**Kick-off: remote-controlled building-block robot on tracks**

Our customer is a toy brand that sells online to parents of children aged 8 and up. It wants a humanoid robot that the child builds from blocks, drives by remote and takes apart again. We plan 60,000 kits a year. They sell at about 45 dollars, so the boxed kit must leave us at 12.

The brand's returns come from dead electrics, missing pieces and models that fall apart. The child must never have to wire anything, any building piece must be replaceable by post, and the boxed kit must survive a 1 m drop.

**Targets**
- Built robot: at most 210 mm high and 155 mm wide. Robot and remote together: at most 400 g.
- Speed of at least 0.2 m/s on a hard floor, turning on the spot, with 10 mm of ground clearance for rug edges.
- It must not topple when the child throws it from full forward to full reverse.
- 30 minutes of driving per charge, and a recharge from any 5 V USB socket within three hours.
- Arms that can be posed and stay put while it drives. It also plays sounds.
- A remote for one hand, at most 125 x 55 mm, with four directions and two further commands.

**Must fit:** the common block system. Grid 8 mm; pin holes 4.9 mm; cross axles 4.7 mm over the tips with 1.8 mm arms; studs 4.8 mm across and 1.8 mm high; plates 3.2 mm and bricks 9.6 mm high.

**Safety:** indoor use; EN 71, EN 62115 and ASTM F963. No battery may be reachable without a tool, and a jammed drive must not overheat.

**Our means:** we have a toolroom, plastics moulding, stamping, wire forming, die casting, printing, welding and a packing line. Regular suppliers cover circuit boards, rubber, turned parts, textiles, motors, batteries and card.

# The design

**What a 300 g robot asks of its drive**

I allow 300 g for the robot and 50 g for the remote, so the tracks carry 3 N. The hard cases are a jammed track, a sudden reversal, and a child pulling blocks apart. Turning on the spot drags the tracks sideways. With 64 mm between the idler axles and a friction coefficient of 0.5, that takes 0.5 x 3 N x 64 / 4 = 24 N mm. Across 80 mm between track centres it is 0.3 N per track.

**One sealed module, with blocks all round it**

Separate motor, battery and receiver bricks would leave the child to plug in leads. I put all the robot's electrics into one closed module with studs on its front and pin holes in its sides. It is 39.8 mm wide at the base and 23.8 mm in the column, and it is also the robot's spine. We can test it before packing.

Powered arms lose on price. Four small servos at a dollar or more each would take a third of the 12 dollars, and their leads would have to cross the joints. The arms are posed by hand on friction pins. I estimate that a pin holds 40 N mm, where a level forearm asks 8.

**Why the tracks are triangular**

The module reaches 12.2 mm below its output axis. On a flat track with the same wheels that axis would lie 16 mm up, leaving 3.8 mm under the module. I raise the drive sprocket to 48 mm and keep two idlers at 16 mm. The lowest fixed pieces then clear the floor by 12 mm.

All six wheels are the same 24-tooth gear, module 1. Each loop has 37 snapped links at about 6.2 mm pitch, one to two teeth. A moulded rubber belt would grip better, but a worn one is replaced whole, while a lost link costs one small piece. The links are acetal, because their clips must spring from a 1.0 mm mouth over a 1.4 mm bar. Their cheeks pass the beams beside them with 0.75 mm to spare.

**Fitting two motors between the tracks**

Two size 130 motors end to end across the robot would need 2 x (25 + 2.3 + 5.1) = 65 mm, and there are 59.6 mm between the treads. They stand upright instead, one behind the other, and a crown gear turns each drive through the right angle.

The crown stage is 10:34. With one spur stage of 10:35, the 8000 rpm motor would drive at 0.84 m/s. A second 10:35 stage makes 41.65:1, which is 192 rpm and 0.24 m/s on a 12 mm pitch radius.

At 0.3 A a motor gives 0.0008 N m. With 60 % passed by the gears, the sprocket gets 0.0008 x 41.65 x 0.6 = 0.020 N m, or 1.7 N of pull. Each track carries only 1.5 N, so on the level it slips before the motor passes 0.3 A, unless the friction coefficient exceeds 1.1. In a jam the driver limits the motor to 0.5 A and the sprocket to 0.040 N m. The controller cuts a motor that draws over 0.35 A for 2 s.

The acetal crown and compound gears turn on 1.5 mm steel pins, and the output gear in a moulded bore. Two like gearbox halves from one mould hold both trains.

**Keeping it upright in a reversal**

The controller takes 0.3 s from rest to full speed: 0.24 / 0.3 = 0.8 m/s², or 0.08 g. A full reversal takes twice as long at the same rate. I estimate that it tips at 0.3 g.

**The cell, out of reach of pins**

The column has about 10 mm between the ribs that its pins snap behind. AAA cells are too thick for that, and AA cells more so. A lithium polymer cell 8 mm thick fits between two 1 mm foam pads. It lies in front of the pin holes beside it, and a moulded cover forms their blind ends, so a pin pushed in hard meets plastic.

**Fits that a child can undo**

At 60,000 kits a year, injection moulding is the only sensible process for the blocks, and it gives the repeatable fits they need. Beams, bricks and shells are ABS. Pins, gears and loose axles are acetal, which springs and runs dry against ABS. Clear red pieces are PC and the two cannon tyres TPE.

A pin is 4.97 mm in a 4.9 mm hole, with slotted prongs and a 5.3 mm bead that springs into a recess. I estimate 25 N to push it in and 30 N to pull it out. Walls and cross holes have 0.6° of draft, and beams are cored from both faces to a 1.8 mm web.

Price also drives reuse. One five-hole beam mould serves three colours, and the same curved fairing guards the shoulder and covers the forearm.

**A remote for one thumb**

Two levers would need two hands. One 35 mm pad rocks on a ball-ended post over four switches, with two buttons below it. The switches sit 12 mm out and travel 0.25 mm, so the pad tilts 1.2°. Two AAA cells lie side by side in the 31 mm grip. Plastic shoulders let only a cell's plus pip reach the plus contact, so a reversed cell does nothing. A screw closes the door, and a washer keeps the screw in it.

**Bought parts, leads and hoses**

We buy motors, cell, loudspeaker, switches, connectors, steel pins, springs and one size of screw, 2.2 x 6.5 mm, used twelve times. Motors, cell and loudspeaker have three keyed plugs with four, three and two pins, so a mix-up shows at once. Their slack folds into a channel in the cell cover. The aerial is 31 mm of free wire. The two ribbed hoses on the flanks are ornament.

**Building it and mending it**

We assemble the gearbox, load the front shell, plug its leads into the board in the back shell, and close the module with five screws. The remote also arrives assembled. The child adds struts, tracks, hips, chest, apron, arms and head. Every block is meant to come off by hand; at an estimated 30 N a pin, children must try it. The cell is changed by undoing the module.

**Check against the brief**

- Height: met, 188 mm of 210. Width: met, 139 mm of 155 over the cannon tyres.
- Mass: estimated at 350 g; to be weighed.
- Speed: 0.24 m/s unloaded against 0.2, so load and a low cell may take only 17 %. At 0.27 A a motor, the 2 W assumed below, load alone takes about a third. The drag must be worked out, and a stronger motor chosen if it is that high; loaded speed to be tested.
- Turning on the spot: 0.3 N needed per track against 0.75 N of grip at a friction coefficient of 0.5; to be tested.
- Ground clearance: met, 12 mm against 10.
- Toppling: 0.08 g against an estimated 0.3 g; to be tested.
- Driving time: 0.4 Ah x 3.7 V = 1.5 Wh, which is 44 minutes at an assumed 2 W; to be tested.
- Recharge: two hours at 0.2 A plus the taper; to be tested. The USB lead is still to be chosen.
- Arms holding their pose, and blocks staying together in play: to be tested. Sounds: met, with a 20 mm loudspeaker.
- Remote: met, 110 x 46 mm of 125 x 55, four directions and two buttons.
- Block system: met in nominal sizes: 8 mm grid, 4.9 mm holes, 4.7 x 1.8 mm axles, 4.8 x 1.8 mm studs, 3.2 and 9.6 mm heights.
- No wiring by the child, and pieces replaceable by post: met, as all leads stay in the module and no block is glued.
- Batteries behind screws: met. Jam protection, the safety standards and the 1 m drop: to be tested. The box and a check for missing pieces are still to be designed.
- 12 dollars: not costed, which must be done before release. Hand-posed arms, brushed motors and shared moulds serve it; 73 moulded shapes work against it.

Some weak spots stay open. The fits need moulds that hold 0.02 mm, which our toolroom must confirm. Track tension is set only by the number of links, so wear cannot be taken up; how much the clips can bear must be worked out. Acetal treads may slip on polished floors, and would then need rubber pads. The drive has no seals against carpet fluff; its output bores need a shield. The arms have no stops but the blocks beside them, which must stand a child's push.

design.py (build123d, millimetres) builds the pieces and their assembly, and ends with product, the parts list, where each made piece names the folder of its shop programs. Part 1 of 3:

FILE: design.py
"""Remote-controlled building-block robot on two triangular tracks, with its power module and its remote."""

import math
from collections import defaultdict
from functools import cache

from build123d import *


# ---- The block system: 8 mm grid, 4.9 pin holes, 4.7 cross axles, 4.8 studs
# Its fits come apart by hand and are 0.04 to 0.07 tight, so they need block moulds that hold 0.02.
U = 8
GAP = 0.2  # between neighbouring blocks
DRAFT = 0.6
SLOPE = math.tan(math.radians(DRAFT))
WALL = 1.2
BEAM_W, BEAM_H = 7.4, 7.8
HOLE, RECESS, RECESS_DEEP, LEAD_IN = 4.9, 6.2, 0.8, 0.3
POCKET_W, POCKET_DEEP = 5, 3
PIN, PIN_BORE, COLLAR, PIN_SLOT, PRONG_L = 4.97, 3.2, 6, 1.2, 6  # a friction pin is 0.07 tight in its hole
LIP, LIP_L, LIP_LAND, LIP_LEAD, LIP_RETURN = 5.3, 0.9, 0.1, 25, 35  # a bead with two ramps: some 25 N push a pin in, and 30 N pull it out
PIN_WAIST, PIN_BORE_DRAFT = 4.88, 0.08
GATE_SINK_D, GATE_SINK = 1.1, 0.15  # the dimple in a gear's hub that takes the stub of its gate
AXLE, AXLE_ARM, AXLE_TIGHT = 4.7, 1.8, 0.06
STUD, STUD_H, STUD_BORE, STUD_TIGHT = 4.8, 1.8, 2.9, 0.04
PLATE, BRICK, BRICK_HOLE_Z = 3.2, 9.6, 5.6
ROOM_H = PLATE - WALL
SOCKET = 6.8

# ---- Tracks
TRACK_X = 5 * U
FRONT_IDLER, REAR_IDLER, DRIVE = (-5 * U, 2 * U), (3 * U, 2 * U), (0, 6 * U)  # y, z
SPROCKET_TEETH, SPROCKET_W = 24, 2.4  # module 1
KIT_GATE = (2.1, 2.1, BEAM_H / 2)  # on the hub, between two arms of the cross
LINKS, TRACK_START = 37, 1  # the first link's bar lies so far behind the front idler
TREAD_W, TREAD_L, TREAD_Z, TREAD_HOLE, TREAD_HOLE_PITCH = 20.4, 4.8, 2.8, 3.1, 4
LINK_BAR, LINK_EYE, LINK_MOUTH, LINK_JAW = 1.4, 1.5, 1, 1.05
LINK_LIFT, LINK_SLANT = 1.45, 42  # a clip leaves its bar by so much, then slants out from under the next tread
LINK_RELIEF, LINK_RELIEF_W, LINK_RELIEF_ANGLE = 2, 0.5, 145  # the slit that lets a clip spring open
INNER_CHEEK, OUTER_CHEEK = (1.35, 2.25), (2.4, 3.35)  # 0.75 clear of the beams beside a sprocket, with 0.3 of side play

# ---- Body: y, z of each axle or pin
WAIST = (-5 * U, 12 * U)
HIP, HIP_TAIL, HIP_LEG = (-5 * U, 7 * U), (0, 9 * U), 3 * U  # a hip guard is pinned at both ends
KEEL = (-U, 4 * U)
LAMP_AXLE = (-2 * U, 20 * U)
FACE_AXLE = (-3 * U, 20 * U)
NECK = (-3 * U, 21 * U)
SHOULDER = (U, 18 * U)
HOSE_LOW, HOSE_HIGH = (4 * U, 12 * U), (2 * U, 15 * U)  # x, z
CHEST_Z = 14.5 * U
UPPER_ARM, UPPER_ARM_LEAN = 3 * U, 34.5
FOREARM_DROOP = 1.5
SHOULDER_RANGE, ELBOW_RANGE, APRON_RANGE = [-1, 64], [-1, 30], [-90, 3]
EYE_X, EYE_D, EYE_W, EYE_HUB_PROUD = 1.5 * U, 18, 7.8, 2.8
EYE_SPOKES, EYE_RIB, EYE_RIB_PITCH, EYE_RING = 6, 1.1, 2.1, 6
TYRE_STRETCH = 0.025  # over its wheel
CANNON_D, TYRE_D, BARREL_D, BARRELS, BARREL_CLOCK, BREECH_TEETH = 24, 27, 7.9, 6, 15, 16
CANNON_AT = (-U, -U / 2)  # in the fairing, beside and below its rail; square to the side core, so the cannon lies level
FACE_TILT, FACE_REACH, FACE_STUD, FACE_HOLE = 12, 11.5, 6, 6.4
FACE_ROWS = [(0, 15.8, 8, 9.6), (16, 13, 8, 8), (32, 9, 8, 3.6)]  # along it, half base, half top, height
APRON_ROWS = [(16, 16.2, 8, 9.6), (32, 12.2, 8, 8.6), (48, 8.8, 8, 4.2)]
APRON_AT = (-4.7, 6)  # its top edge from the waist axle: below it, and in front
APRON_STUDS = [(x, -s) for x in (-4, 4) for s in (4, 20)]
EMBLEM_D, EMBLEM_S, EMBLEM_PAD = 15.6, 8, 0.6
CHEST_WEDGE_H = 5.2
CHEST_WEDGE = [(-6.5, -4), (10, -4), (10, 19), (8, 19), (2, 12.5), (-1, 12.5), (-6.5, 5)]  # from its lower socket
RED_WEDGE = [(-3.9, 3.9), (-3.9, -11.5), (-1.5, -11.5), (10, -5.6), (10, -4.2), (3.9, -4.2), (3.9, 3.9)]
RED_WEDGE_AT, SIDE_SLOPE_AT = (-2.5, 0), (5.5, 4)
FAIRING_L, FAIRING_FRONT, FAIRING_HEM = 39, -19.7, -12.5
FAIRING_ARC = [(0, 3.7), (-11, -0.1), (FAIRING_FRONT, -9.5)]
FAIRING_BOSS, FAIRING_SCOOP, FAIRING_SCOOP_Z, FAIRING_BOSS_Z = (12, -16), 8.2, -5.5, -13
FAIRING_HOLES = [4, 12, 20, 28]
FAIRING_EDGE, FAIRING_RIM = [(FAIRING_L, 1), (31.5, -6.5), (26.3, -16.4)], 1.2
BROW_Z, BROW_LUG_Y, BROW_HOLES, BROW_HOLE_Z = (-0.7, 0.7), (4, 8), (21, 28.7), -3.3
BROW_PLAN = [(0, -8.6), (13, -8.6), (37, 7.5), (37, 11), (0, 11)]
HOOD_ARCS = [(-18, 11.6), (0, 8.4), (15, 3.2), (20, -0.8), (21.8, -6), (21.6, -15), (20, -24.5)]  # from its upper pin
HOOD_T, HOOD_IN, HOOD_OUT, HOOD_BOSS = 1.6, 15, 7, 8.2

# ---- Power module
SEAM_Y = 4.4
STEP_Y, NOSE_Y, TOP_Y = -16.8, -26.4, -20
BACK_Y, COLUMN_BACK_Y = 20, 16
BASE_W, COLUMN_W = 5 * U - GAP, 3 * U - GAP
BOTTOM_Z, NOSE_Z, STEP_Z, NOTCH_Z, TOP_Z = 35.8, 56, 108.2, 155.6, 164.2
SIDE_WALL, FRONT_WALL = 1.8, 1.4
RIB_IN = 6.7  # from a side face to the far face of the rib that pins snap behind
GRILLE_Z, GRILLE_HOLE, GRILLE_RINGS = 10 * U, 1.2, [(2.3, 6), (4.5, 12), (6.5, 12), (8.3, 12)]
BASE_HOLES = [(0, 40), (0, 104), (-8, 40), (-8, 56)]  # y, z
COLUMN_HOLES = [(0, 112), (0, 120), (0, 128), (-8, 136), (-8, 152), (0, 152), (0, 160), LAMP_AXLE]
CASE_SCREWS = [(-16.2, 73), (16.2, 73), (-16.2, 94), (16.2, 94), (0, 158)]  # x, z
SCREW, SCREW_L, SCREW_HEAD, PILOT, CLEAR, POST, WELL, WELL_FLOOR = 2.2, 6.5, 4.2, 1.7, 2.4, 4.6, 4.6, 1.6
SPEAKER_D, SPEAKER_H = 20, 3.6
CELL, CELL_Z, TAPE = (8, 13, 42), 132.2, 1  # 801340 with its protection board
BAY_Z, BAY_WALLS, BAY_LEDGE = (110.8, 153.6), (109.3, 155.8), 0.6  # the cell's bay lies in front of all pin holes
COVER_Y, COVER_T, COVER_W, COVER_FLANGE, COVER_PLAY = -11.7, 1, 7.9, 1.45, 0.1
COVER_FEET, COVER_NOTCH = (127, 143), (3.6, 3.4)
BOARD_W, BOARD_L, BOARD_T, BOARD_Y, BOARD_Z = 19, 45, 1, 7, 131.5
BOARD_SCREWS = [(-5.5, 19), (5.5, -13)]  # on the board
SWITCH_AT, JACK_AT, LAMP_AT, CHARGE_LAMP_AT = (-5.4, -15.8), (5.3, -19), (-7, 12), (7.2, 1.7)  # on the board
AERIAL_AT, AERIAL_Z, AERIAL_L = (7.8, 20.8), 156, 31  # a quarter wave of free wire
SWITCH_BODY, SWITCH_KNOB, SWITCH_THROW = (6.7, 12.8, 6.3), (3.9, 3.9, 5), 2.2
JST_PH, JST_ZH = (2, 3.9, 4.5, 6, 1.5), (1.5, 3, 3.5, 4.5, 1)  # a header's pitch, length beyond its pins, width, height and floor
PLUGS = {"Cell": (JST_PH, 3, -17.5), "Motor": (JST_ZH, 4, -9), "Speaker": (JST_ZH, 2, 6.7)}  # series, pins, place along the board
HEADER_WALL, PLUG_PROUD, PLUG_KEY = 0.55, 1.5, 1.2
JACK_BODY, JACK_PLUG = (5, 6, 7), 2.5

# ---- Drive: 130 motor, crown stage 10:34, two spur stages 10:35, module 0.5
MODULE, PINION_TEETH, CROWN_TEETH, WHEEL_TEETH, BACKLASH = 0.5, 10, 34, 35, 0.08
CENTRES = MODULE * (PINION_TEETH + WHEEL_TEETH) / 2
RATIO = CROWN_TEETH * WHEEL_TEETH**2 / PINION_TEETH**3
MOTOR_D, MOTOR_FLATS, MOTOR_L, MOTOR_BOSS, MOTOR_SHAFT = 20, 15, 25, 6.1, 2
MOTOR_CAP, MOTOR_CAP_L = 10, 2.3  # the boss on the end cap of an FA-130
MOTOR_RPM, MOTOR_RATED, MOTOR_PEAK, GEARING_PASSES = 8000, 0.0008, 0.0016, 0.6  # N m at 0.3 A, and at the driver's limit of 0.5 A
RAMP = 0.3  # seconds from rest to full speed, and back
MOTOR_Y, MOTOR_Z = 7.55, 80.1
COMPOUND_Z = DRIVE[1] + CENTRES
CROWN_Z = COMPOUND_Z + math.sqrt(CENTRES**2 - MOTOR_Y**2)
CROWN_R, CROWN_BAND, CROWN_FACE, CROWN_TOOTH, CROWN_FLOAT = 9.3, 1.2, 3.15, 1.15, 0.1
PINION_L, PINION_DROP = 3.2, 5.1
GEAR_PIN, GEAR_PIN_L, GEAR_BORE, GEAR_HUB, OUTPUT_HUB, OUTPUT_END = 1.5, 24, 1.6, 3.4, 6.6, 17.8
HUB_GATE_R = 1.25
FRAME_IN, FRAME_OUT, FRAME_PAD, FRAME_HALF_W, FRAME_Z = 10.6, 12, 12.9, 15.3, (37.4, 106.6)
FRAME_SCREW = (12, 53.5)
FRAME_CLAMP = 13.1  # pads that the shell's ribs hold together, beside its screw posts

# ---- Remote: origin at the middle of its head, in the seam
REMOTE_L, REMOTE_HEAD, REMOTE_GRIP, REMOTE_NECK = 110, 46, 31, 22
REMOTE_AT, REMOTE_YAW, REMOTE_FOOT = (-132, 40), 30, 0.5  # it stands upright, on a small flat at its tail
REMOTE_FRONT, REMOTE_WALL, REMOTE_EDGE = 7, 1.5, 2.5
REMOTE_BACK, REMOTE_BACK_EDGE = 12.4, 4
PAD_D, BUTTON_D, BUTTONS, KEY_PLAY, KEY_FLANGE = 35, 9.4, [(-7.7, -26.5), (7.7, -26.5)], 0.25, 0.9
REMOTE_LAMP, PANEL_Y, PANEL_L, PANEL_W, PANEL_SINK = (0, -31), -46, 25, 10, 0.2
PAD_MARK_R, PAD_BAR, PAD_CROSS = 13, (5, 0.8), (3.2, 0.6)
PAD_KEYS = [(12, 0), (0, 12), (-12, 0), (0, -12)]
TACT, TACT_H, TACT_STEM, TACT_STEM_D, TACT_TRAVEL = 4.5, 1.6, 0.9, 2.2, 0.25
PAD_PIVOT, PAD_ROCK = 3, 1.2  # its ball, and the angle at which a switch bottoms
PAD_LIFT, BUTTON_LIFT = 0.7, 0.25  # room over the flanges, which outlasts the tolerances
REMOTE_SCREWS, REMOTE_WELL_FLOOR = [(0, -21.8), (0, -82.2)], 1.1
AAA_D, AAA_L, AAA_X, AAA_Y, AAA_Z = 10.3, 44.3, 5.3, -54.8, -5.5
DOOR_W, DOOR_L, DOOR_PLAY, DOOR_TONGUE, DOOR_LUG, DOOR_LUG_X = 21.4, 45.6, 0.15, (3, 1.2, 1), 3, 17
DOOR_SCREW, DOOR_EAR, DOOR_EAR_H, DOOR_SINK = (0, -29), 6.4, 3.5, 1.9
KEEPER_D, KEEPER_T = 3.8, 0.4  # the washer that keeps the screw in the door
CONTACT_T, CONTACT_W, CONTACT_L, CONTACT_TAIL, CONTACT_TAIL_L, CONTACT_SLOT = 0.3, 3.6, 8, 2.4, 2, (2.9, 0.7)
PIP_SLOT, PIP_SHOULDER, SIGN = 4.2, 0.5, (2.6, 0.6)  # only the pip of an IEC R03 cell, 3.8 x 0.8, reaches a plus contact
SPRING_BASE, SPRING_TIP, SPRING_WIRE, SPRING_L, SPRING_FREE = 5, 3.4, 0.45, 3.2, 5.8  # 4.8 N on the cell, 3.3 N on the shortest

BELOW = (Align.CENTER, Align.CENTER, Align.MAX)
ABOVE = (Align.CENTER, Align.CENTER, Align.MIN)
CUT, KEEP = Mode.SUBTRACT, Mode.INTERSECT


def polar(length, angle):
    return length * math.cos(math.radians(angle)), length * math.sin(math.radians(angle))


def heading(a, b):
    return math.degrees(math.atan2(b[1] - a[1], b[0] - a[0]))


# ---------------------------------------------------------------- Features that many blocks share


@cache
def drafted(d, length, align=ABOVE):
    """A post, or the core of a hole, d across at z = 0 and narrowing away from it."""
    with BuildPart() as post:
        ends = (d / 2, d / 2 - SLOPE * length)
        Cone(*(ends if align == ABOVE else ends[::-1]), length, align=align)
    return post.part


@cache
def pin_hole():
    """The standard pin hole along Z, with a recess at each mouth."""
    neck = BEAM_H / 2 - RECESS_DEEP
    with BuildPart() as hole:
        with BuildSketch(Plane.XZ):
            Polygon((0, 0), (HOLE / 2, 0), (HOLE / 2, neck - LEAD_IN), (HOLE / 2 + LEAD_IN / 3, neck), (RECESS / 2 - 0.02, neck), (RECESS / 2, U / 2), (0, U / 2), align=None)
            mirror(about=Plane.XZ)
        revolve(axis=Axis.Z)
    return hole.part


@cache
def cross(grow=0.0):
    """The section of a cross axle."""
    with BuildSketch() as section:
        Rectangle(U, AXLE_ARM + grow)
        Rectangle(AXLE_ARM + grow, U)
        Circle((AXLE + grow) / 2, mode=KEEP)
    return section.sketch


@cache
def cross_socket(depth):
    """A hole that grips a cross axle, from its mouth at z = 0 down."""
    with BuildPart() as hole:
        extrude(cross(2 * SLOPE * depth - AXLE_TIGHT), amount=-depth, taper=DRAFT)
    return hole.part


@cache
def cross_hole(length=U):
    """A through hole along Z that grips a cross axle at its waist."""
    with BuildPart() as hole:
        with Locations((0, 0, length / 2)):
            add(cross_socket(length / 2))
        mirror(about=Plane.XY)
    return hole.part


@cache
def stud(hollow=False):
    with BuildPart() as knob:
        Cylinder(STUD / 2, STUD_H, align=ABOVE)
        if hollow:
            Cylinder(STUD_BORE / 2, STUD_H, align=ABOVE, mode=CUT)
    return knob.part


@cache
def stud_room(nx, ny, depth=ROOM_H):
    """The hollow under a block: its walls and the posts or tubes between them grip the studs."""
    with BuildPart() as room:
        with BuildSketch():
            Rectangle((nx - 1) * U + STUD - STUD_TIGHT / 2, (ny - 1) * U + STUD - STUD_TIGHT / 2)
        extrude(amount=depth, taper=DRAFT)
        post = (U if ny == 1 else U * math.sqrt(2)) - STUD + STUD_TIGHT / 2
        with GridLocations(U, U, nx - 1, max(ny - 1, 1)):
            Cone(post / 2, post / 2 + SLOPE * depth, depth, align=ABOVE, mode=CUT)
            if ny > 1:
                add(drafted(post - 2, depth))
    return room.part


@cache
def stud_socket(depth):
    """A tube that grips one stud."""
    with BuildPart() as tube:
        Cone(SOCKET / 2, SOCKET / 2 + SLOPE * depth, depth, align=ABOVE)
        add(drafted(STUD - STUD_TIGHT / 2, depth), mode=CUT)
    return tube.part


@cache
def teeth(module, count, backlash):
    """The outline of a 20 degree involute gear, with a gap on +X."""
    pitch = module * count / 2
    base, tip, root = pitch * math.cos(math.radians(20)), pitch + module, pitch - 1.25 * module

    def involute(radius):
        angle = math.acos(min(1, base / radius))
        return math.degrees(math.tan(angle) - angle)

    def half(radius):
        return math.degrees((math.pi * module / 2 - backlash) / (2 * pitch)) + involute(pitch) - involute(radius)

    step, flank = 360 / count, (root, pitch, tip)
    edges = []
    for k in range(count):
        middle = (k + 0.5) * step
        rising, falling = ([polar(r, middle + way * half(r)) for r in flank] for way in (-1, 1))
        edges += [Edge.make_three_point_arc(*rising), Edge.make_line(rising[2], falling[2]), Edge.make_three_point_arc(*falling[::-1])]
        edges.append(Edge.make_line(falling[0], polar(root, middle + step - half(root))))
    return Face(Wire(edges))


@cache
def gate_sink():
    with BuildPart() as dimple:
        Cylinder(GATE_SINK_D / 2, 2 * GATE_SINK)
    return dimple.part


def other_hand(shape):
    with BuildPart() as piece:
        add(shape.mirror(Plane.XZ))
    return piece.part


# ---------------------------------------------------------------- Beams


def row(start, angle, count, step=U):
    return [(start[0] + polar(k * step, angle)[0], start[1] + polar(k * step, angle)[1]) for k in range(count)]


def beam(*rows, crosses=()):
    """A beam through rows of holes along Z. crosses: (place, angle) of those that are cross holes."""
    holes = list({(round(x, 6), round(y, 6)) for holes in rows for x, y in holes})
    spans = [(a, b) for holes in rows for a, b in zip(holes, holes[1:])]
    with BuildPart() as piece:
        with BuildSketch():
            for first, *_, last in rows:
                SlotCenterPoint((Vector(first) + Vector(last)) / 2, last, BEAM_W)
        extrude(amount=BEAM_H / 2, both=True, taper=DRAFT)
        with Locations(*[h for h in holes if all(math.dist(h, at) > 1 for at, _ in crosses)]):
            add(pin_hole(), mode=CUT)
        for at, angle in crosses:
            with Locations(Location(at, angle)):
                add(cross_hole(), mode=CUT)
        # Both faces are cored out between the holes, down to a web.
        with BuildSketch(Plane.XY.offset(BEAM_H / 2)):
            for a, b in spans:
                with Locations(Location((Vector(a) + Vector(b)) / 2, (0, 0, heading(a, b)))):
                    Rectangle(math.dist(a, b) - 5.6, POCKET_W)
            with Locations(*holes):
                Circle(BEAM_W / 2, mode=CUT)
        cores = extrude(amount=-POCKET_DEEP, taper=DRAFT, mode=CUT)
        mirror(cores, about=Plane.XY, mode=CUT)
    return piece.part


@cache
def make_beam_3():
    return beam(row((0, 0), 0, 3))


@cache
def make_beam_4():
    return beam(row((0, 0), 0, 4))


@cache
def make_beam_5():
    return beam(row((0, 0), 0, 5))


@cache
def make_beam_9():
    return beam(row((0, 0), 0, 9))


@cache
def make_beam_11():
    return beam(row((0, 0), 0, 11))


@cache
def make_l_beam():
    return beam(row((0, 0), 0, 5), row((0, 0), 90, 3))


@cache
def make_neck_beam():
    return beam(row((0, 0), 0, 4), row((0, 0), 90, 2), crosses=[((3 * U, 0), 0)])


@cache
def make_t_beam():
    return beam(row((0, 0), 0, 3), row((0, -U), 90, 3))


HIP_BEND = 2 * math.degrees(math.acos(math.dist(HIP, HIP_TAIL) / (2 * HIP_LEG)))
HIP_ANGLE = heading(HIP, HIP_TAIL) + HIP_BEND / 2
HIP_BEAM_TAIL = row((HIP_LEG, 0), -HIP_BEND, 4)


@cache
def make_hip_beam():
    return beam(row((0, 0), 0, 4), HIP_BEAM_TAIL, crosses=[((0, 0), 0), (HIP_BEAM_TAIL[-1], -HIP_BEND)])


@cache
def make_strut():
    knee, foot = row((6 * U, 0), 45, 3, U * math.sqrt(2)), row((8 * U, 2 * U), 90, 3)
    return beam(row((0, 0), 0, 7), knee, foot, crosses=[((0, 0), 0), (foot[-1], 0)])


# ---------------------------------------------------------------- Pins and axles, along X


@cache
def pin_end(units):
    """From the middle of the collar: a hollow friction pin, slotted so that its lips spring into a hole's recess and out again."""
    end, body, lip, bore = units * U - GAP / 2, PIN / 2, LIP / 2, PIN_BORE / 2
    root = U - GAP / 2 - PRONG_L
    crest = end - LIP_L + (lip - body) / math.tan(math.radians(LIP_RETURN))
    tip = lip - (end - crest - LIP_LAND) * math.tan(math.radians(LIP_LEAD))
    outline = [(0, bore), (0, COLLAR / 2), (RECESS_DEEP, COLLAR / 2), (RECESS_DEEP, body)]
    if units == 2:
        # A waist lets the long end slide through the first beam, which it grips only at the collar.
        outline += [(root, body), (root + 0.2, PIN_WAIST / 2), (U + 0.9, PIN_WAIST / 2), (U + 1.1, body)]
    outline += [(end - LIP_L, body), (crest, lip), (crest + LIP_LAND, lip), (end, tip), (end, bore + PIN_BORE_DRAFT)]
    with BuildPart() as pin:
        with BuildSketch():
            Polygon(*outline[::-1], align=None)
        revolve(axis=Axis.X)
        with BuildSketch():
            with Locations((end, 0)):
                SlotOverall(2 * PRONG_L, PIN_SLOT)
            if units == 2:
                with Locations((0.625 * U, 0)):
                    SlotOverall(PRONG_L - 1, PIN_SLOT)
        extrude(amount=U, both=True, mode=CUT)
        # The lips run out toward the slot, so that closing the prongs brings all of them inside the hole.
        with BuildSketch(Plane.YZ.offset(end)):
            Circle(COLLAR / 2)
            SlotOverall(LIP + 0.02, PIN, mode=CUT)
        extrude(amount=-1, mode=CUT)
    return pin.part


@cache
def axle(start, end):
    """A cross axle from x = start to end, its tips chamfered."""
    with BuildPart() as shaft:
        with BuildSketch(Plane.YZ.offset(start)):
            add(cross())
        extrude(amount=end - start)
        with BuildSketch():
            tip = AXLE / 2
            Polygon((start, 0), (end, 0), (end, tip - 0.4), (end - 0.8, tip + 0.4), (start + 0.8, tip + 0.4), (start, tip - 0.4), align=None)
        revolve(axis=Axis.X, mode=KEEP)
    return shaft.part


def pin(units):
    with BuildPart() as piece:
        add(pin_end(1), rotation=(0, 0, 180))
        add(pin_end(units))
    return piece.part


@cache
def make_pin():
    return pin(1)


@cache
def make_long_pin():
    return pin(2)


@cache
def make_half_pin():
    with BuildPart() as piece:
        add(pin_end(1), rotation=(0, 0, 180))
        add(stud(hollow=True), rotation=(0, 90, 0))
    return piece.part


def axle_pin(units):
    with BuildPart() as piece:
        add(pin_end(1), rotation=(0, 0, 180))
        Cylinder(COLLAR / 2, RECESS_DEEP, rotation=(0, 90, 0), align=BELOW)
        add(axle(-RECESS_DEEP, units * U - GAP / 2))
    return piece.part


@cache
def make_axle_pin():
    return axle_pin(1)


@cache
def make_long_axle_pin():
    return axle_pin(2)


def plain_axle(units):
    return axle(-(units * U - GAP) / 2, (units * U - GAP) / 2)


def make_axle_3():
    return plain_axle(3)


def make_axle_5():
    return plain_axle(5)


def make_axle_7():
    return plain_axle(7)


@cache
def make_stud_axle():
    with BuildPart() as piece:
        add(axle(-0.5, 3 * U + 1))
        Cylinder(COLLAR / 2, 1.4, rotation=(0, 90, 0))
        with Locations((-0.7, 0, 0)):
            add(stud(), rotation=(0, -90, 0))
    return piece.part


# ---------------------------------------------------------------- Connectors


@cache
def ring(d=BEAM_W):
    with BuildPart() as eye:
        add(drafted(d, BEAM_H / 2))
        mirror(about=Plane.XY)
    return eye.part


@cache
def make_sleeve():
    with BuildPart() as piece:
        add(ring())
        add(cross_hole(), mode=CUT)
    return piece.part


@cache
def make_half_bush():
    half, rim = (U / 2 - GAP) / 2, BEAM_W / 2
    with BuildPart() as piece:
        with BuildSketch(Plane.XZ):
            Polygon((0, 0), (rim - 0.5, 0), (rim - 0.5, 0.4), (rim, 1), (rim, half), (0, half), align=None)
            mirror(about=Plane.XZ)
        revolve(axis=Axis.Z)
        add(cross_hole(U / 2), mode=CUT)
    return piece.part


def hub(end):
    """A ring with a pin hole, and a pin or an axle standing out from it along X."""
    with BuildPart() as piece:
        add(ring())
        with Locations((U / 2, 0, 0)):
            Cylinder(COLLAR / 2, 2, rotation=(0, 90, 0), align=BELOW)
            add(end)
        add(pin_hole(), mode=CUT)
    return piece.part


@cache
def make_pin_hub():
    return hub(pin_end(1))


@cache
def make_axle_hub():
    return hub(axle(-RECESS_DEEP, U - GAP / 2))


@cache
def make_cross_block():
    with BuildPart() as piece:
        with BuildSketch():
            SlotCenterToCenter(2 * U, BEAM_W)
        extrude(amount=BEAM_H / 2, both=True, taper=DRAFT)
        with GridLocations(2 * U, 0, 2, 1):
            add(pin_hole(), mode=CUT)
        add(pin_hole(), rotation=(90, 0, 0), mode=CUT)
    return piece.part


@cache
def lug():
    """Stands on the side of a beam, with a cross hole along X one pitch away."""
    with BuildPart() as eye:
        with BuildSketch():
            with Locations((0, U)):
                Rectangle(BEAM_H, 2 * U - RECESS - 0.4)
        extrude(amount=BEAM_H / 2, both=True, taper=DRAFT)
        with BuildSketch(Plane.YZ):
            with Locations((U / 2, 0)):
                SlotCenterToCenter(U, BEAM_W)
        extrude(amount=U, both=True, mode=KEEP)
        with Locations((0, U, 0)):
            add(cross_hole(), rotation=(0, 90, 0), mode=CUT)
    return eye.part


@cache
def make_lamp_block():
    with BuildPart() as piece:
        add(beam(row((-U, 0), 0, 3)))
        add(lug())
    return piece.part


@cache
def make_eye_bar():
    with BuildPart() as piece:
        with BuildSketch():
            SlotCenterToCenter(2 * EYE_X, BEAM_W)
        extrude(amount=BEAM_H / 2, both=True, taper=DRAFT)
        add(lug())
        with GridLocations(2 * EYE_X, 0, 2, 1):
            add(cross_hole(), mode=CUT)
        with Locations((-U / 2, -U / 2, 0), (U / 2, -U / 2, 0)):
            add(cross_socket(U), rotation=(90, 0, 0), mode=CUT)
    return piece.part


@cache
def make_face_bracket():
    """Two arms along Y on the face axle, and a bridge with two studs."""
    with BuildPart() as piece:
        with BuildSketch():
            with Locations((0, FACE_REACH)):
                Rectangle(3 * U - GAP, FACE_REACH + U, align=(Align.CENTER, Align.MAX))
            with Locations((0, FACE_REACH - 2.4)):
                Rectangle(U + GAP, FACE_REACH + U, align=(Align.CENTER, Align.MAX), mode=CUT)
        extrude(amount=BEAM_W / 2, both=True, taper=DRAFT)
        with BuildSketch(Plane.YZ):
            SlotCenterPoint((U, 0), (0, 0), BEAM_W)
        extrude(amount=2 * U, both=True, mode=KEEP)
        for side in (1, -1):
            with Locations(Pos(side * 1.5 * U, 0, 0) * Rot(-FACE_TILT, 0, 0)):
                add(cross_socket(U), rotation=(0, side * 90, 0), mode=CUT)
            with Locations((side * 1.5 * U, FACE_HOLE, 0)):
                add(drafted(4.4, U), rotation=(0, -side * 90, 0), mode=CUT)
        with Locations((-U / 2, FACE_REACH - 0.1, 0), (U / 2, FACE_REACH - 0.1, 0)):
            Cylinder(STUD / 2, STUD_H + 0.1, rotation=(-90, 0, 0), align=ABOVE)
    return piece.part


HANGER_X, HANGER_T = 0.75 * U, U / 2 - GAP


@cache
def make_apron_hanger():
    """Two eyes that are tight on the waist axles, and a studded plate for the apron."""
    top, front = APRON_AT
    with BuildPart() as piece:
        with BuildSketch(Plane.YZ.offset(HANGER_X), Plane.YZ.offset(-HANGER_X)):
            Circle(BEAM_W / 2)
            Polygon((0, 0), (top, front), (top - U, front), (top - U, front - 2.4), (-1.8, -3.2), align=None)
        extrude(amount=HANGER_T / 2, both=True)
        with BuildSketch():
            with GridLocations(2 * HANGER_X, 0, 2, 1):
                Rectangle(HANGER_T, 4 * U)
        extrude(amount=U, both=True, taper=DRAFT, mode=KEEP)
        with Locations((0, top - 1.5 * U, front)):
            Box(2 * U - GAP, 3 * U, 2.4, align=BELOW)
        with Locations(*[(x, top + y, front) for x, y in APRON_STUDS]):
            add(stud())
        for side in (1, -1):
            with Locations((side * U, 0, 0)):
                Cylinder((AXLE - AXLE_TIGHT) / 2, U / 2, rotation=(0, -side * 90, 0), align=ABOVE, mode=CUT)
                Cone(AXLE / 2 + 0.25, AXLE / 2 - 0.05, 1.2, rotation=(0, -side * 90, 0), align=ABOVE, mode=CUT)
    return piece.part


# ---------------------------------------------------------------- Track


@cache
def track_joints():
    """Where the bars of the links lie round the three sprockets, as (y, z), and the pitch that closes the loop."""
    corners, radius = [FRONT_IDLER, REAR_IDLER, DRIVE], SPROCKET_TEETH / 2
    sides = [(corners[k], corners[(k + 1) % 3], corners[(k + 2) % 3]) for k in range(3)]
    length = sum(math.dist(a, b) for a, b, _ in sides) + 2 * math.pi * radius

    def point(s):
        for a, b, c in sides * 2:
            way, straight = heading(a, b), math.dist(a, b)
            if s <= straight:
                return Vector(a) + Vector(polar(s, way)) + Vector(polar(radius, way - 90))
            s -= straight
            wrap = math.radians((heading(b, c) - way) % 360) * radius
            if s <= wrap:
                return Vector(b) + Vector(polar(radius, way - 90 + math.degrees(s / radius)))
            s -= wrap

    pitch = length / LINKS
    for _ in range(5):
        stations = [TRACK_START]
        for _ in range(LINKS):
            s = stations[-1] + pitch
            for _ in range(5):
                s += pitch - (point(s) - point(stations[-1])).length
            stations.append(s)
        pitch += (length + TRACK_START - stations[-1]) / LINKS
    return [(point(s).X, point(s).Y) for s in stations], round(pitch, 2)


LINK_PITCH = track_joints()[1]


@cache
def make_track_link():
    """A bar that lies in every second tooth gap, two clips for the next link's bar, and the tread."""
    edge = (LINK_PITCH - TREAD_L) / 2
    with BuildPart() as piece:
        with BuildSketch(Plane.XY.offset(TREAD_Z)):
            with Locations((0, LINK_PITCH / 2)):
                Rectangle(TREAD_W, TREAD_L)
                with GridLocations(TREAD_HOLE_PITCH, 0, 5, 1):
                    Circle(TREAD_HOLE / 2, mode=CUT)
        extrude(amount=WALL)
        with BuildSketch(Plane.XY.offset(TREAD_Z)):
            with Locations((0, LINK_PITCH / 2)):
                with GridLocations(TREAD_W / 2 + 4.6, TREAD_L - 0.8, 2, 2):
                    Rectangle(TREAD_W / 2 - 4.6, 0.8)
        extrude(amount=-0.9)
        Cylinder(LINK_BAR / 2, 2 * OUTER_CHEEK[1], rotation=(0, 90, 0))
        for side in (1, -1):
            with BuildSketch(Plane.YZ.offset(side * INNER_CHEEK[0])):
                Circle(1.3)
                Polygon((0, -1.3), (3.8, -1.3), (4.2, TREAD_Z), (edge, TREAD_Z), (-1.1, 0.65), align=None)
            extrude(amount=side * (INNER_CHEEK[1] - INNER_CHEEK[0]))
            with BuildSketch(Plane.YZ.offset(side * INNER_CHEEK[1])):
                Polygon((2.9, -LINK_JAW), (3.8, -LINK_JAW), (4.2, TREAD_Z), (2.5, TREAD_Z), align=None)
            extrude(amount=side * (OUTER_CHEEK[0] - INNER_CHEEK[1]))
            with BuildSketch(Plane.YZ.offset(side * OUTER_CHEEK[0])):
                hook = [(LINK_PITCH + y, z) for y, z in ((1.4, -LINK_JAW), (1.55, 0), (1.35, 0.7), (edge, 1.3), (-edge, TREAD_Z))]
                Polygon((2.9, -LINK_JAW), *hook, (2.5, TREAD_Z), align=None)
                with Locations((LINK_PITCH, 0)):
                    Circle(LINK_EYE / 2, mode=CUT)
                    SlotCenterPoint(polar(LINK_RELIEF / 2, LINK_RELIEF_ANGLE), (0, 0), LINK_RELIEF_W, mode=CUT)
                    Polygon((-LINK_MOUTH / 2, 0), (-LINK_MOUTH / 2, -0.7), (-0.85, -1.1), (0.85, -1.1), (LINK_MOUTH / 2, -0.7), (LINK_MOUTH / 2, 0), align=None, mode=CUT)
            extrude(amount=side * (OUTER_CHEEK[1] - OUTER_CHEEK[0]))
    return piece.part


@cache
def make_track_sprocket():
    """The kit's 24-tooth gear, module 1."""
    with BuildPart() as piece:
        extrude(teeth(1, SPROCKET_TEETH, 0.2), amount=SPROCKET_W / 2, both=True)
        with Locations((0, 0, 0.8), (0, 0, -2.8)):
            Cylinder(9.4, 2, align=ABOVE, mode=CUT)
        add(ring())
        with PolarLocations(6.5, 4, 45):
            Cylinder(1.9, U, mode=CUT)
        add(cross_hole(), mode=CUT)
        with Locations(KIT_GATE):
            add(gate_sink(), mode=CUT)
    return piece.part


# ---------------------------------------------------------------- Bricks, tiles and slopes: underside at z = 0


def tile(nx, ny):
    with BuildPart() as piece:
        with BuildSketch():
            Rectangle(nx * U - GAP, ny * U - GAP)
        extrude(amount=PLATE, taper=DRAFT)
        add(stud_room(nx, ny), mode=CUT)
    return piece.part


@cache
def make_tile_1x3():
    return tile(3, 1)


@cache
def make_tile_1x5():
    return tile(5, 1)


@cache
def make_tile_1x8():
    return tile(8, 1)


@cache
def make_tile_2x3():
    return tile(3, 2)


@cache
def make_grille_tile():
    with BuildPart() as piece:
        add(tile(2, 1))
        with Locations((0, -1.55, ROOM_H), (0, 1.55, ROOM_H)):
            Box(2 * U, 1.4, PLATE, align=ABOVE, mode=CUT)
    return piece.part


@cache
def make_grille_slope():
    """Hangs under the forearm by its studs; its top is at z = 0."""
    half, thin, thick = 2 * U - GAP / 2, 1.6, 5
    with BuildPart() as piece:
        with BuildSketch():
            Rectangle(2 * half, U - GAP)
        extrude(amount=-thick, taper=DRAFT)
        with BuildSketch(Plane.XZ):
            Polygon((-half, -thin), (half, -thick), (half, 0), (-half, 0), align=None)
        extrude(amount=U, both=True, mode=KEEP)
        with BuildSketch(Plane.XY.offset(-thick)):
            with GridLocations(6, 0, 5, 1):
                Rectangle(4.4, 5.2)
        extrude(amount=thick - WALL, taper=DRAFT, mode=CUT)
        with GridLocations(U, 0, 4, 1):
            add(stud())
    return piece.part


def holed_brick(count, studs):
    with BuildPart() as piece:
        with BuildSketch():
            Rectangle(count * U - GAP, U - GAP)
        extrude(amount=BRICK, taper=DRAFT)
        add(stud_room(count, 1), mode=CUT)
        with Locations((0, 0, BRICK_HOLE_Z)):
            with GridLocations(U, 0, count, 1):
                add(pin_hole(), rotation=(90, 0, 0), mode=CUT)
        with Locations((0, 0, BRICK)):
            with GridLocations(U, 0, studs, 1):
                add(stud(hollow=True))
    return piece.part


@cache
def make_brick_1x4():
    return holed_brick(4, 4)


@cache
def make_brick_1x6():
    return holed_brick(6, 6)


@cache
def make_chest_brick():
    """Three studs square, with two more on each side."""
    with BuildPart() as piece:
        with BuildSketch():
            Rectangle(3 * U - GAP, 3 * U - GAP)
        extrude(amount=BRICK, taper=DRAFT)
        add(stud_room(3, 3, BRICK - WALL), mode=CUT)
        with Locations((0, 0, BRICK)):
            with GridLocations(U, U, 3, 3):
                add(stud())
        for side in (1, -1):
            with Locations(*[(side * (1.5 * U - 0.5), y, BRICK_HOLE_Z) for y in (0, U)]):
                Cylinder(STUD / 2, STUD_H + 0.5, rotation=(0, side * 90, 0), align=ABOVE)
    return piece.part


def curved_slope(count, heights):
    """One stud wide; heights: at -X, in the middle and at +X."""
    half = count * U / 2
    with BuildPart() as piece:
        with BuildSketch():
            Rectangle(count * U - GAP, U - GAP)
        extrude(amount=BRICK, taper=DRAFT)
        add(under_arc(half, heights), mode=KEEP)
        add(stud_room(count, 1, BRICK) & under_arc(half, tuple(h - WALL for h in heights)), mode=CUT)
    return piece.part


def under_arc(half, heights):
    with BuildPart() as space:
        with BuildSketch(Plane.XZ):
            with BuildLine():
                ThreePointArc(*zip((-half, 0, half), heights))
                Polyline((half, heights[2]), (half, -1), (-half, -1), (-half, heights[0]))
            make_face()
        extrude(amount=U, both=True)
    return space.part


@cache
def make_chest_slope():
    return curved_slope(3, (7.2, 6.3, 2.5))


@cache
def make_side_slope():
    return curved_slope(2, (6.4, 5.4, 2.5))


def wedge_plate(outline, height, sockets, studs):
    with BuildPart() as piece:
        with BuildSketch() as plan:
            Polygon(*outline, align=None)
        extrude(amount=height, taper=DRAFT)
        with BuildSketch():
            offset(plan.sketch, -WALL, kind=Kind.INTERSECTION)
        extrude(amount=height - WALL, taper=DRAFT, mode=CUT)
        with Locations(*sockets):
            add(stud_socket(height - WALL))
            add(drafted(STUD - STUD_TIGHT / 2, height - WALL), mode=CUT)
        with Locations(*[(x, y, height) for x, y in studs]):
            add(stud())
    return piece.part


@cache
def make_chest_wedge_left():
    x, y = SIDE_SLOPE_AT
    return wedge_plate(CHEST_WEDGE, CHEST_WEDGE_H, [(0, 0), (0, U)], [RED_WEDGE_AT, (x, y - U / 2), (x, y + U / 2)])


@cache
def make_chest_wedge_right():
    return other_hand(make_chest_wedge_left())


@cache
def make_red_wedge_left():
    return wedge_plate(RED_WEDGE, PLATE, [(0, 0)], [(0, 0)])


@cache
def make_red_wedge_right():
    return other_hand(make_red_wedge_left())


def nose(rows, wall):
    """A wedge along -Y with a flat crest and two sloping cheeks; with a wall, the room inside it."""
    sections = []
    for s, base, top, height in rows:
        land, base = height / 4, base - 1.1 * wall
        half = [(base + SLOPE * wall, -wall), (base - 0.05, land - 0.4 * wall), (min(top - 0.4 * wall, base - 0.5), height - wall)]
        sections.append(Wire.make_polygon([(x, -s, z) for x, z in half + [(-x, z) for x, z in half[::-1]]]))
    return Solid.make_loft(sections)


def curved_wedge(rows, tubes):
    """rows: runs of sections, each run lofted by itself. tubes: the sockets and stiffening tubes inside."""
    length = rows[-1][-1][0]
    with BuildPart() as room:
        add([nose(run, WALL) for run in rows])
        with BuildSketch():
            with Locations((0, -length / 2)):
                Rectangle(6 * U, length - 2 * WALL)
        extrude(amount=2 * BRICK, taper=DRAFT, mode=KEEP)
        with Locations(*tubes):
            add(stud_socket(BRICK), mode=CUT)
    with BuildPart() as piece:
        add([nose(run, 0) for run in rows])
        with BuildSketch():
            with Locations((0, -length / 2)):
                Rectangle(6 * U, length - GAP)
        extrude(amount=2 * BRICK, taper=DRAFT, mode=KEEP)
        add(room.part, mode=CUT)
    return piece.part


@cache
def make_face_wedge():
    return curved_wedge([FACE_ROWS], [(-U / 2, -FACE_STUD), (U / 2, -FACE_STUD), (0, -14), (-7.2, -21), (0, -23), (7.2, -21)])


@cache
def make_apron():
    crest = APRON_ROWS[0][3]
    with BuildPart() as piece:
        add(curved_wedge([[(0, *APRON_ROWS[0][1:]), APRON_ROWS[0]], APRON_ROWS], APRON_STUDS))
        with Locations((0, -EMBLEM_S, crest - 0.2)):
            Cylinder(EMBLEM_D / 2 - 0.1, EMBLEM_PAD + 0.2, align=ABOVE)
        with Locations((0, -EMBLEM_S, crest + EMBLEM_PAD)):
            add(stud())
    return piece.part


@cache
def make_emblem():
    with BuildPart() as piece:
        add(drafted(EMBLEM_D, PLATE))
        chamfer(piece.edges().sort_by(Axis.Z)[-1], 0.4)
        Cylinder(EMBLEM_D / 2 - WALL, ROOM_H, align=ABOVE, mode=CUT)
        add(stud_socket(ROOM_H))
    return piece.part


# ---------------------------------------------------------------- Panels


@cache
def fairing_body(inset):
    """All that lies under the fairing's skin, or under a surface that much inside it."""
    (_, top), (y1, z1), (y2, z2) = FAIRING_ARC
    with BuildPart() as body:
        with BuildSketch(Plane.YZ.offset(-U)):
            with BuildLine():
                ThreePointArc((0, top - inset), (y1 + 0.55 * inset, z1 - 0.83 * inset), (y2 + inset, z2 - 0.5 * inset))
                Polyline((y2 + inset, z2 - 0.5 * inset), (y2 + inset - 0.3, -3 * U), (U, -3 * U), (U, top - inset), (0, top - inset))
            make_face()
        extrude(amount=FAIRING_L + 3 * U)
    return body.part


def rail_holes():
    """Two pin holes between two cross holes, all opening toward +Y."""
    holes = [cross_socket(U), *2 * [drafted(HOLE + 0.1, U, BELOW)], cross_socket(U)]
    return [Pos(x, U / 2, 0) * Rot(-90, 0, 0) * hole for x, hole in zip(FAIRING_HOLES, holes)]


@cache
def make_fairing_left():
    """A curved panel on a rail of holes along Y; it serves as shoulder guard and as forearm cover."""
    rail, (boss_x, boss_y) = BEAM_H / 2, FAIRING_BOSS
    with BuildPart() as piece:
        with BuildSketch(Plane.XY.offset(FAIRING_HEM)):
            with BuildLine():
                Polyline(FAIRING_EDGE[-1], (boss_x + 2, -18.6), (U, FAIRING_FRONT - 1), (0, FAIRING_FRONT - 1), (0, rail), (FAIRING_L, rail), FAIRING_EDGE[0])
                edge = ThreePointArc(*FAIRING_EDGE)
            make_face()
        extrude(amount=3 * U)
        add(fairing_body(1.3), mode=CUT)
        with Locations((U, FAIRING_FRONT, FAIRING_ARC[2][1])):
            Box(U, U, U, align=(Align.MIN, Align.CENTER, Align.MAX), mode=CUT)
        # The rail, and the socket for the cannon's axle beside it.
        with BuildSketch(Plane.XY.offset(rail)):
            Rectangle(FAIRING_HOLES[-1] + rail, BEAM_H, align=(Align.MIN, Align.CENTER))
        bar = extrude(amount=-BEAM_H, taper=DRAFT, mode=Mode.PRIVATE)
        with BuildSketch(Plane.XZ):
            with Locations((FAIRING_HOLES[-1] / 2 - U / 2, 0)):
                SlotCenterToCenter(FAIRING_HOLES[-1] + U, BEAM_W)
            Rectangle(FAIRING_HOLES[-1] + BEAM_W / 2, U, align=Align.MIN)
        add(bar & extrude(amount=U, both=True, mode=Mode.PRIVATE))
        with BuildSketch(Plane.XY.offset(rail)):
            with Locations((0.1, CANNON_AT[0] - 3.6)):
                Rectangle(U + 1, U + 1, align=Align.MIN)
        seat = extrude(amount=-2 * U, taper=DRAFT, mode=Mode.PRIVATE)
        with BuildSketch(Plane.YZ):
            with Locations(CANNON_AT):
                Circle(3.4)
                Polygon((-3.4, 0), (U, 0), (U, U), (-3.6, U), align=None)
        add(seat & extrude(amount=2 * U, mode=Mode.PRIVATE))
        # The upright pin boss at the bottom of its scoop.
        with Locations((boss_x, boss_y, rail)):
            add(drafted(FAIRING_SCOOP + 2.4, rail - FAIRING_SCOOP_Z + WALL, BELOW))
        add(fairing_body(0), mode=KEEP)
        with Locations((boss_x, boss_y, FAIRING_SCOOP_Z)):
            Cone(FAIRING_SCOOP / 2, FAIRING_SCOOP / 2 + 0.2, 2 * U, align=ABOVE, mode=CUT)
            add(drafted(BEAM_W - 0.4, FAIRING_SCOOP_Z - FAIRING_BOSS_Z, BELOW))
        with Locations((boss_x, boss_y, FAIRING_BOSS_Z)):
            add(drafted(HOLE + 0.1, U), mode=CUT)
        add(rail_holes(), mode=CUT)
        with Locations((0, *CANNON_AT)):
            add(cross_socket(U), rotation=(0, -90, 0), mode=CUT)
        # A groove that sets off the rim of the hollow edge.
        with BuildSketch(Plane.XY.offset(-U)):
            with Locations(edge.arc_center):
                Circle(edge.radius + FAIRING_RIM + 0.7)
                Circle(edge.radius + FAIRING_RIM, mode=CUT)
        add(extrude(amount=2 * U, mode=Mode.PRIVATE) - fairing_body(0.25), mode=CUT)
        # Three short grooves and a dimple in the skin.
        with BuildSketch():
            with Locations((26, -1.5)):
                with GridLocations(0, 2.2, 1, 3):
                    SlotOverall(9, 1)
            with Locations((U, -0.5)):
                Circle(1.7)
        add(extrude(amount=U, mode=Mode.PRIVATE) - fairing_body(0.3), mode=CUT)
    return piece.part


@cache
def make_fairing_right():
    return other_hand(make_fairing_left())


@cache
def make_brow_left():
    """A flat blade on a barrel with a cross socket along X, and a lug with two pin holes under its tip."""
    with BuildPart() as piece:
        with BuildSketch(Plane.XY.offset(BROW_Z[0])) as plan:
            Polygon(*BROW_PLAN, align=None)
            fillet(plan.vertices().filter_by_position(Axis.X, 1, 40), 1.5)
        extrude(amount=BROW_Z[1] - BROW_Z[0])
        with BuildSketch():
            Polygon((0, 0), (20, 0), (20, 0.5), (U + 1, BEAM_W / 2 - 0.5), (0.2, BEAM_W / 2), (0, BEAM_W / 2 - 0.2), align=None)
        revolve(axis=Axis.X)
        with BuildSketch(Plane.XY.offset(BROW_Z[0])):
            with Locations((sum(BROW_HOLES) / 2, sum(BROW_LUG_Y) / 2)):
                Rectangle(BROW_HOLES[1] - BROW_HOLES[0] + BEAM_W, BROW_LUG_Y[1] - BROW_LUG_Y[0])
        web = extrude(amount=-U, taper=DRAFT, mode=Mode.PRIVATE)
        with BuildSketch(Plane.XZ):
            with Locations((sum(BROW_HOLES) / 2, BROW_HOLE_Z + U / 2)):
                RectangleRounded(BROW_HOLES[1] - BROW_HOLES[0] + BEAM_W + 0.2, BEAM_W + U, BEAM_W / 2)
        add(web & extrude(amount=-2 * U, mode=Mode.PRIVATE))
        with Locations(*[(x, BROW_LUG_Y[1], BROW_HOLE_Z) for x in BROW_HOLES]):
            add(drafted(HOLE + 0.1, BROW_LUG_Y[1] - BROW_LUG_Y[0]), rotation=(90, 0, 0), mode=CUT)
        add(cross_socket(U), rotation=(0, -90, 0), mode=CUT)
    return piece.part


@cache
def make_brow_right():
    return other_hand(make_brow_left())


def hood_section(z):
    """The band of the hood at z, thinner by its draft away from z = 0."""
    arcs = [Edge.make_three_point_arc(*HOOD_ARCS[k : k + 3]) for k in (0, 2, 4)]
    thin = abs(z) * SLOPE * 1.2
    stations = [(arcs[0], 0.01 + thin / arcs[0].length), (arcs[0], 0.5), (arcs[1], 0), (arcs[1], 0.5), (arcs[2], 0), (arcs[2], 0.5), (arcs[2], 1 - thin / arcs[2].length)]
    outer, inner = ([arc @ t + (arc % t).rotate(Axis.Z, -90) * inset + Vector(0, 0, z) for arc, t in stations] for inset in (thin, HOOD_T - thin))
    edges = [Edge.make_three_point_arc(*side[k : k + 3]) for side in (outer, inner[::-1]) for k in (0, 2, 4)]
    return Face(Wire([*edges[:3], Edge.make_line(outer[-1], inner[-1]), *edges[3:], Edge.make_line(inner[0], outer[0])]))


@cache
def make_hood_left():
    """The curved panel over the back of the head, on two pin bosses along Z."""
    with BuildPart() as piece:
        loft([hood_section(z) for z in (-HOOD_IN, 0, HOOD_OUT)], ruled=True)
        with BuildSketch(Plane.YZ):
            Polygon((-3, HOOD_OUT + 1), (-8.7, HOOD_OUT + 1), (-8.2, HOOD_OUT - 2.7), (-3.3, HOOD_OUT - 2.7), align=None)
            Polygon((-9.5, HOOD_OUT + 1), (-26, HOOD_OUT + 1), (-26, 1.8), (-17, 5.2), (-9.5, HOOD_OUT), align=None)
        extrude(amount=4 * U, mode=CUT)
        with BuildSketch():
            Polygon((0, -U), (21, -U), (21, -5), (19.2, -1), (14.6, 2.6), (0, 7.7), align=None)
        extrude(amount=HOOD_T / 2, both=True)
        with Locations((0, 0), (0, -U)):
            add(ring(HOOD_BOSS))
            add(pin_hole(), mode=CUT)
    return piece.part


@cache
def make_hood_right():
    return other_hand(make_hood_left())


# ---------------------------------------------------------------- Eyes, lamps, cannons and hoses


@cache
def make_eye():
    """A clear wheel with a grooved rim, a dished web with six dimples and a pin hole; its back has twin spokes and a ring."""
    rim, front = EYE_D / 2, BEAM_H / 2 - EYE_HUB_PROUD
    back = front - EYE_W
    with BuildPart() as piece:
        with BuildSketch(Plane.XZ):
            outside = [(rim - 1.3, back), (rim, back), (rim, back + 1.4), (rim - 0.6, back + 1.7), (rim - 0.6, front - 1.7), (rim, front - 1.4), (rim, front)]
            Polygon(*outside, (rim - 1.1, front), (rim - 1.5, front - 1), (0, front - 1), (0, front - 2.5), (rim - 1.8, front - 2.5), align=None)
        revolve(axis=Axis.Z)
        with BuildSketch(Plane.XY.offset(front - 2.5)):
            with PolarLocations(EYE_RING - 0.5, EYE_SPOKES):
                with GridLocations(0, EYE_RIB_PITCH, 1, 2):
                    Rectangle(4.6, EYE_RIB)
        extrude(amount=-2.3)
        with BuildSketch(Plane.XY.offset(front - 2.5)):
            Circle(EYE_RING)
            Circle(EYE_RING - EYE_RIB, mode=CUT)
        extrude(amount=-0.8)
        add(ring())
        add(pin_hole(), mode=CUT)
        with Locations((0, 0, front - 1.3)):
            with PolarLocations(5.6, 6, 30):
                Cylinder(1.2, 1, align=ABOVE, mode=CUT)
    return piece.part


@cache
def make_lamp():
    """A clear cone on a flange, with a hollow peg for a pin hole."""
    with BuildPart() as piece:
        with BuildSketch(Plane.XZ):
            Polygon((1.3, -5), (2.3, -5), (PIN / 2 - 0.04, -4.6), (PIN / 2, 0), (3.8, 0), (3.8, 2.2), (3, 2.4), (2.7, 4.6), (1.7, 4.8), (1.5, 5.8), (0, 5.8), (0, 3.8), (1.2, 3.8), align=None)
        revolve(axis=Axis.Z)
    return piece.part

@cache
def make_cannon_gear():
    """The kit's 16-tooth gear, here the ribbed breech."""
    with BuildPart() as piece:
        extrude(teeth(1, BREECH_TEETH, 0.2), amount=BEAM_H / 2 - 0.3, both=True)
        for side, align in ((1, BELOW), (-1, ABOVE)):
            with Locations((0, 0, side * BEAM_H / 2)):
                add(drafted(11, 3, align), mode=CUT)
        add(ring())
        add(cross_hole(), mode=CUT)
        with Locations(KIT_GATE):
            add(gate_sink(), mode=CUT)
    return piece.part


@cache
def make_cannon_wheel():
    with BuildPart() as piece:
        add(drafted(CANNON_D, BEAM_H / 2))
        mirror(about=Plane.XY)
        with PolarLocations(U, BARRELS, BARREL_CLOCK):
            add(pin_hole(), mode=CUT)
        add(cross_hole(), mode=CUT)
    return piece.part


@cache
def make_tyre():
    bore, tread, half = CANNON_D * (1 - TYRE_STRETCH) / 2, TYRE_D / 2, BEAM_H / 2 - 0.2
    with BuildPart() as piece:
        with BuildSketch(Plane.XZ):
            Polygon((bore, 0), (tread, 0), (tread, 0.9), (tread - 0.4, 1.3), (tread, 1.7), (tread, half - 0.7), (tread - 0.6, half), (bore + 0.2, half), (bore, half - 0.4), align=None)
            mirror(about=Plane.XZ)
        revolve(axis=Axis.Z)
    return piece.part


@cache
def make_barrel():
    """A clear tube two units long, with a pin hole in its rear half."""
    front = 1.5 * U - GAP / 2
    with BuildPart() as piece:
        with Locations((0, 0, U / 2)):
            add(drafted(BARREL_D, U - GAP / 2, BELOW))
            add(drafted(BARREL_D, U - GAP / 2))
        with BuildSketch(Plane.XZ):
            neck = BEAM_H / 2 - RECESS_DEEP
            Polygon((0, neck), (2.8, neck), (2.88, front - 0.3), (3.1, front), (0, front), align=None)
        revolve(axis=Axis.Z, mode=CUT)
        add(pin_hole() & Box(U, U, 2 * U, align=BELOW, mode=Mode.PRIVATE).moved(Location((0, 0, neck))), mode=CUT)
    return piece.part


HOSE_SPAN = math.dist(HOSE_LOW, HOSE_HIGH)


@cache
def make_hose():
    """Corrugated tube, 7 over its ribs, bent to a half circle with a straight end on each peg."""
    radius, core, bore, rib, pitch = HOSE_SPAN / 2, 5.8, AXLE - AXLE_TIGHT, 7, 1.7
    with BuildPart() as piece:
        with BuildSketch(Plane.XZ):
            with Locations((radius, 0)):
                Circle(core / 2)
                Circle(bore / 2, mode=CUT)
        revolve(axis=Axis.Z, revolution_arc=180)
        with BuildSketch(Plane.XZ):
            with GridLocations(HOSE_SPAN, 0, 2, 1):
                Circle(core / 2)
                Circle(bore / 2, mode=CUT)
        extrude(amount=U - GAP)
        count = round(math.pi * radius / pitch)
        places = [Rot(0, 0, 180 * (k + 0.5) / count) * Pos(radius, 0, 0) for k in range(count)]
        places += [Pos(x, -(k + 0.7) * pitch, 0) for x in (radius, -radius) for k in range(4)]
        with BuildSketch(*[Plane(place * Plane.XZ.location) for place in places]):
            Circle(rib / 2)
            Circle(core / 2 - 0.2, mode=CUT)
        extrude(amount=pitch / 4, both=True)
    return piece.part


# ---------------------------------------------------------------- Power module
# Both shells: X across, Y the height above the floor, Z from the seam toward the front.


def depth(y):
    return SEAM_Y - y


@cache
def slab(width, low, high, length):
    """A drafted box that stands on the seam."""
    with BuildPart() as box:
        with BuildSketch():
            with Locations((0, (low + high) / 2)):
                Rectangle(width, high - low)
        extrude(amount=length, taper=DRAFT)
    return box.part


@cache
def make_front_shell():
    step, nose, top = depth(STEP_Y), depth(NOSE_Y), depth(TOP_Y)
    with BuildPart() as room:
        add(slab(BASE_W - 2 * SIDE_WALL, BOTTOM_Z + WALL, STEP_Z - WALL, step - FRONT_WALL))
        add(slab(COLUMN_W - 2 * WALL, NOSE_Z + WALL, STEP_Z - WALL, nose - FRONT_WALL))
        add(slab(COLUMN_W - 2 * SIDE_WALL, STEP_Z - U, NOTCH_Z - WALL, nose - FRONT_WALL))
        add(slab(COLUMN_W - 2 * SIDE_WALL, STEP_Z - U, TOP_Z - WALL, top - FRONT_WALL))
        # The ribs that pins snap behind; the lower ones are open for the output hubs.
        ribs = [(BASE_W, BOTTOM_Z, DRIVE[1] - 3.7), (BASE_W, DRIVE[1] + 3.7, STEP_Z), (COLUMN_W, STEP_Z, TOP_Z)]
        with BuildSketch(Plane.XY.offset(nose)):
            for width, low, high in ribs:
                with Locations((0, (low + high) / 2)):
                    with GridLocations(width - 2 * RIB_IN + WALL, 0, 2, 1):
                        Rectangle(WALL + 2 * SLOPE * nose, high - low + 2 * SLOPE * nose)
        extrude(amount=-nose, taper=DRAFT, mode=CUT)
        # Two walls between the column's ribs end the cell's bay; each has a ledge for the cover.
        ledge = depth(COVER_Y)
        for inner, outer, way in zip(BAY_Z, BAY_WALLS, (-1, 1)):
            for face, crown in ((inner, ledge), (inner + way * BAY_LEDGE, ledge - COVER_T)):
                with BuildSketch(Plane.XY.offset(crown)):
                    with Locations((0, (face + outer) / 2)):
                        Rectangle(COLUMN_W - 2 * RIB_IN + WALL, abs(outer - face))
                extrude(amount=nose - ledge if face == inner else COVER_T, taper=-DRAFT * (face == inner), mode=CUT)
        with Locations(*[(x, z, nose) for x, z in CASE_SCREWS]):
            add(drafted(POST + 2 * SLOPE * nose, nose, BELOW), mode=CUT)
    with BuildPart() as ear:
        with BuildSketch(Plane.XY.offset(top - 0.5)):
            with Locations((0, FACE_AXLE[1])):
                Rectangle(BEAM_H, BEAM_W + 0.2)
        extrude(amount=2 * U, taper=DRAFT)
        with BuildSketch(Plane.YZ):
            with Locations((FACE_AXLE[1], depth(FACE_AXLE[0]) - U / 2)):
                SlotCenterToCenter(U, BEAM_W + 0.2, rotation=90)
        extrude(amount=U, both=True, mode=KEEP)
    with BuildPart() as piece:
        add(slab(BASE_W, BOTTOM_Z, STEP_Z, step))
        add(slab(COLUMN_W, NOSE_Z, NOTCH_Z, nose))
        add(slab(COLUMN_W, NOSE_Z, TOP_Z, top))
        add(room.part, mode=CUT)
        with Locations(*CASE_SCREWS):
            add(drafted(PILOT + 0.1, SCREW_L), mode=CUT)
        add(ear.part)
        with Locations((0, FACE_AXLE[1], depth(FACE_AXLE[0]))):
            add(cross_hole(), rotation=(0, 90, 0), mode=CUT)
        low = [(x * U, (k + 5.5) * U, step) for x in range(-2, 3) for k in range(8 if abs(x) == 2 else 2)]
        high = [(x * U, (k + 7.5) * U, nose) for x in range(-1, 2) for k in range(12) if k not in (2, 3)]
        with Locations(*low, *high):
            add(stud(hollow=True))
        with BuildSketch(Plane.XY.offset(nose)):
            with Locations((0, GRILLE_Z)):
                Circle(GRILLE_HOLE / 2)
                for k, (radius, count) in enumerate(GRILLE_RINGS):
                    with PolarLocations(radius, count, 90 + 15 * (k == 2)):
                        Circle(GRILLE_HOLE / 2)
        extrude(amount=-FRONT_WALL, mode=CUT)
        with BuildSketch(Plane.XY.offset(nose - FRONT_WALL)):
            with Locations((0, GRILLE_Z)):
                Circle(SPEAKER_D / 2 + 1.2)
                Circle(SPEAKER_D / 2 + 0.1, mode=CUT)
                Rectangle(12, 4 * U, mode=KEEP)
        extrude(amount=-2)
        for side in (1, -1):
            for width, holes in ((BASE_W, BASE_HOLES), (COLUMN_W, COLUMN_HOLES)):
                with Locations(*[Location((side * width / 2, z, depth(y)), (0, -side * 90, 0)) for y, z in holes]):
                    Cylinder(HOLE / 2, RIB_IN + 0.5, align=ABOVE, mode=CUT)
                    Cylinder(RECESS / 2, RECESS_DEEP, align=ABOVE, mode=CUT)
            with Locations((side * BASE_W / 2, DRIVE[1], depth(DRIVE[0]))):
                Cylinder(HOLE / 2 + 0.1, SIDE_WALL + 0.4, rotation=(0, -side * 90, 0), align=ABOVE, mode=CUT)
    return piece.part


@cache
def make_cell_cover():
    """Shuts the cell's bay. Its flanges are the blind ends of the column's pin holes and a channel for the leads; the board holds it down by four feet."""
    floor, foot = depth(COVER_Y + COVER_T), depth(BOARD_Y - COVER_PLAY)
    low, high = BAY_Z[0] - BAY_LEDGE + COVER_PLAY, BAY_Z[1] + BAY_LEDGE - COVER_PLAY
    width = COLUMN_W - 2 * (RIB_IN + SLOPE * (depth(NOSE_Y) / 2 + COVER_T) + COVER_PLAY)
    with BuildPart() as piece:
        with BuildSketch(Plane.XY.offset(floor)):
            with Locations((0, (low + high) / 2)):
                Rectangle(COVER_W, high - low)
            with Locations((0, (low + high) / 2 - COVER_FLANGE)):
                Rectangle(COVER_W - 2 * COVER_FLANGE, high - low, mode=CUT)
        extrude(amount=foot - floor, taper=DRAFT)
        with BuildSketch():
            with Locations((0, (low + high) / 2)):
                Rectangle(2 * U, high - low + U)
            with Locations(*[(0, z) for z in COVER_FEET]):
                Rectangle(2 * U, 3, mode=CUT)
        extrude(amount=foot, mode=CUT)
        with BuildSketch(Plane.XY.offset(floor)):
            with Locations((0, (low + high) / 2)):
                Rectangle(width, high - low)
            with Locations((0, low)):
                RectangleRounded(COVER_NOTCH[0], 2 * COVER_NOTCH[1], 1, mode=CUT)
        extrude(amount=COVER_T)
    return piece.part


def on_board(at):
    """A place on the main board, whose parts face the back, as x and height."""
    return -at[0], BOARD_Z + at[1]
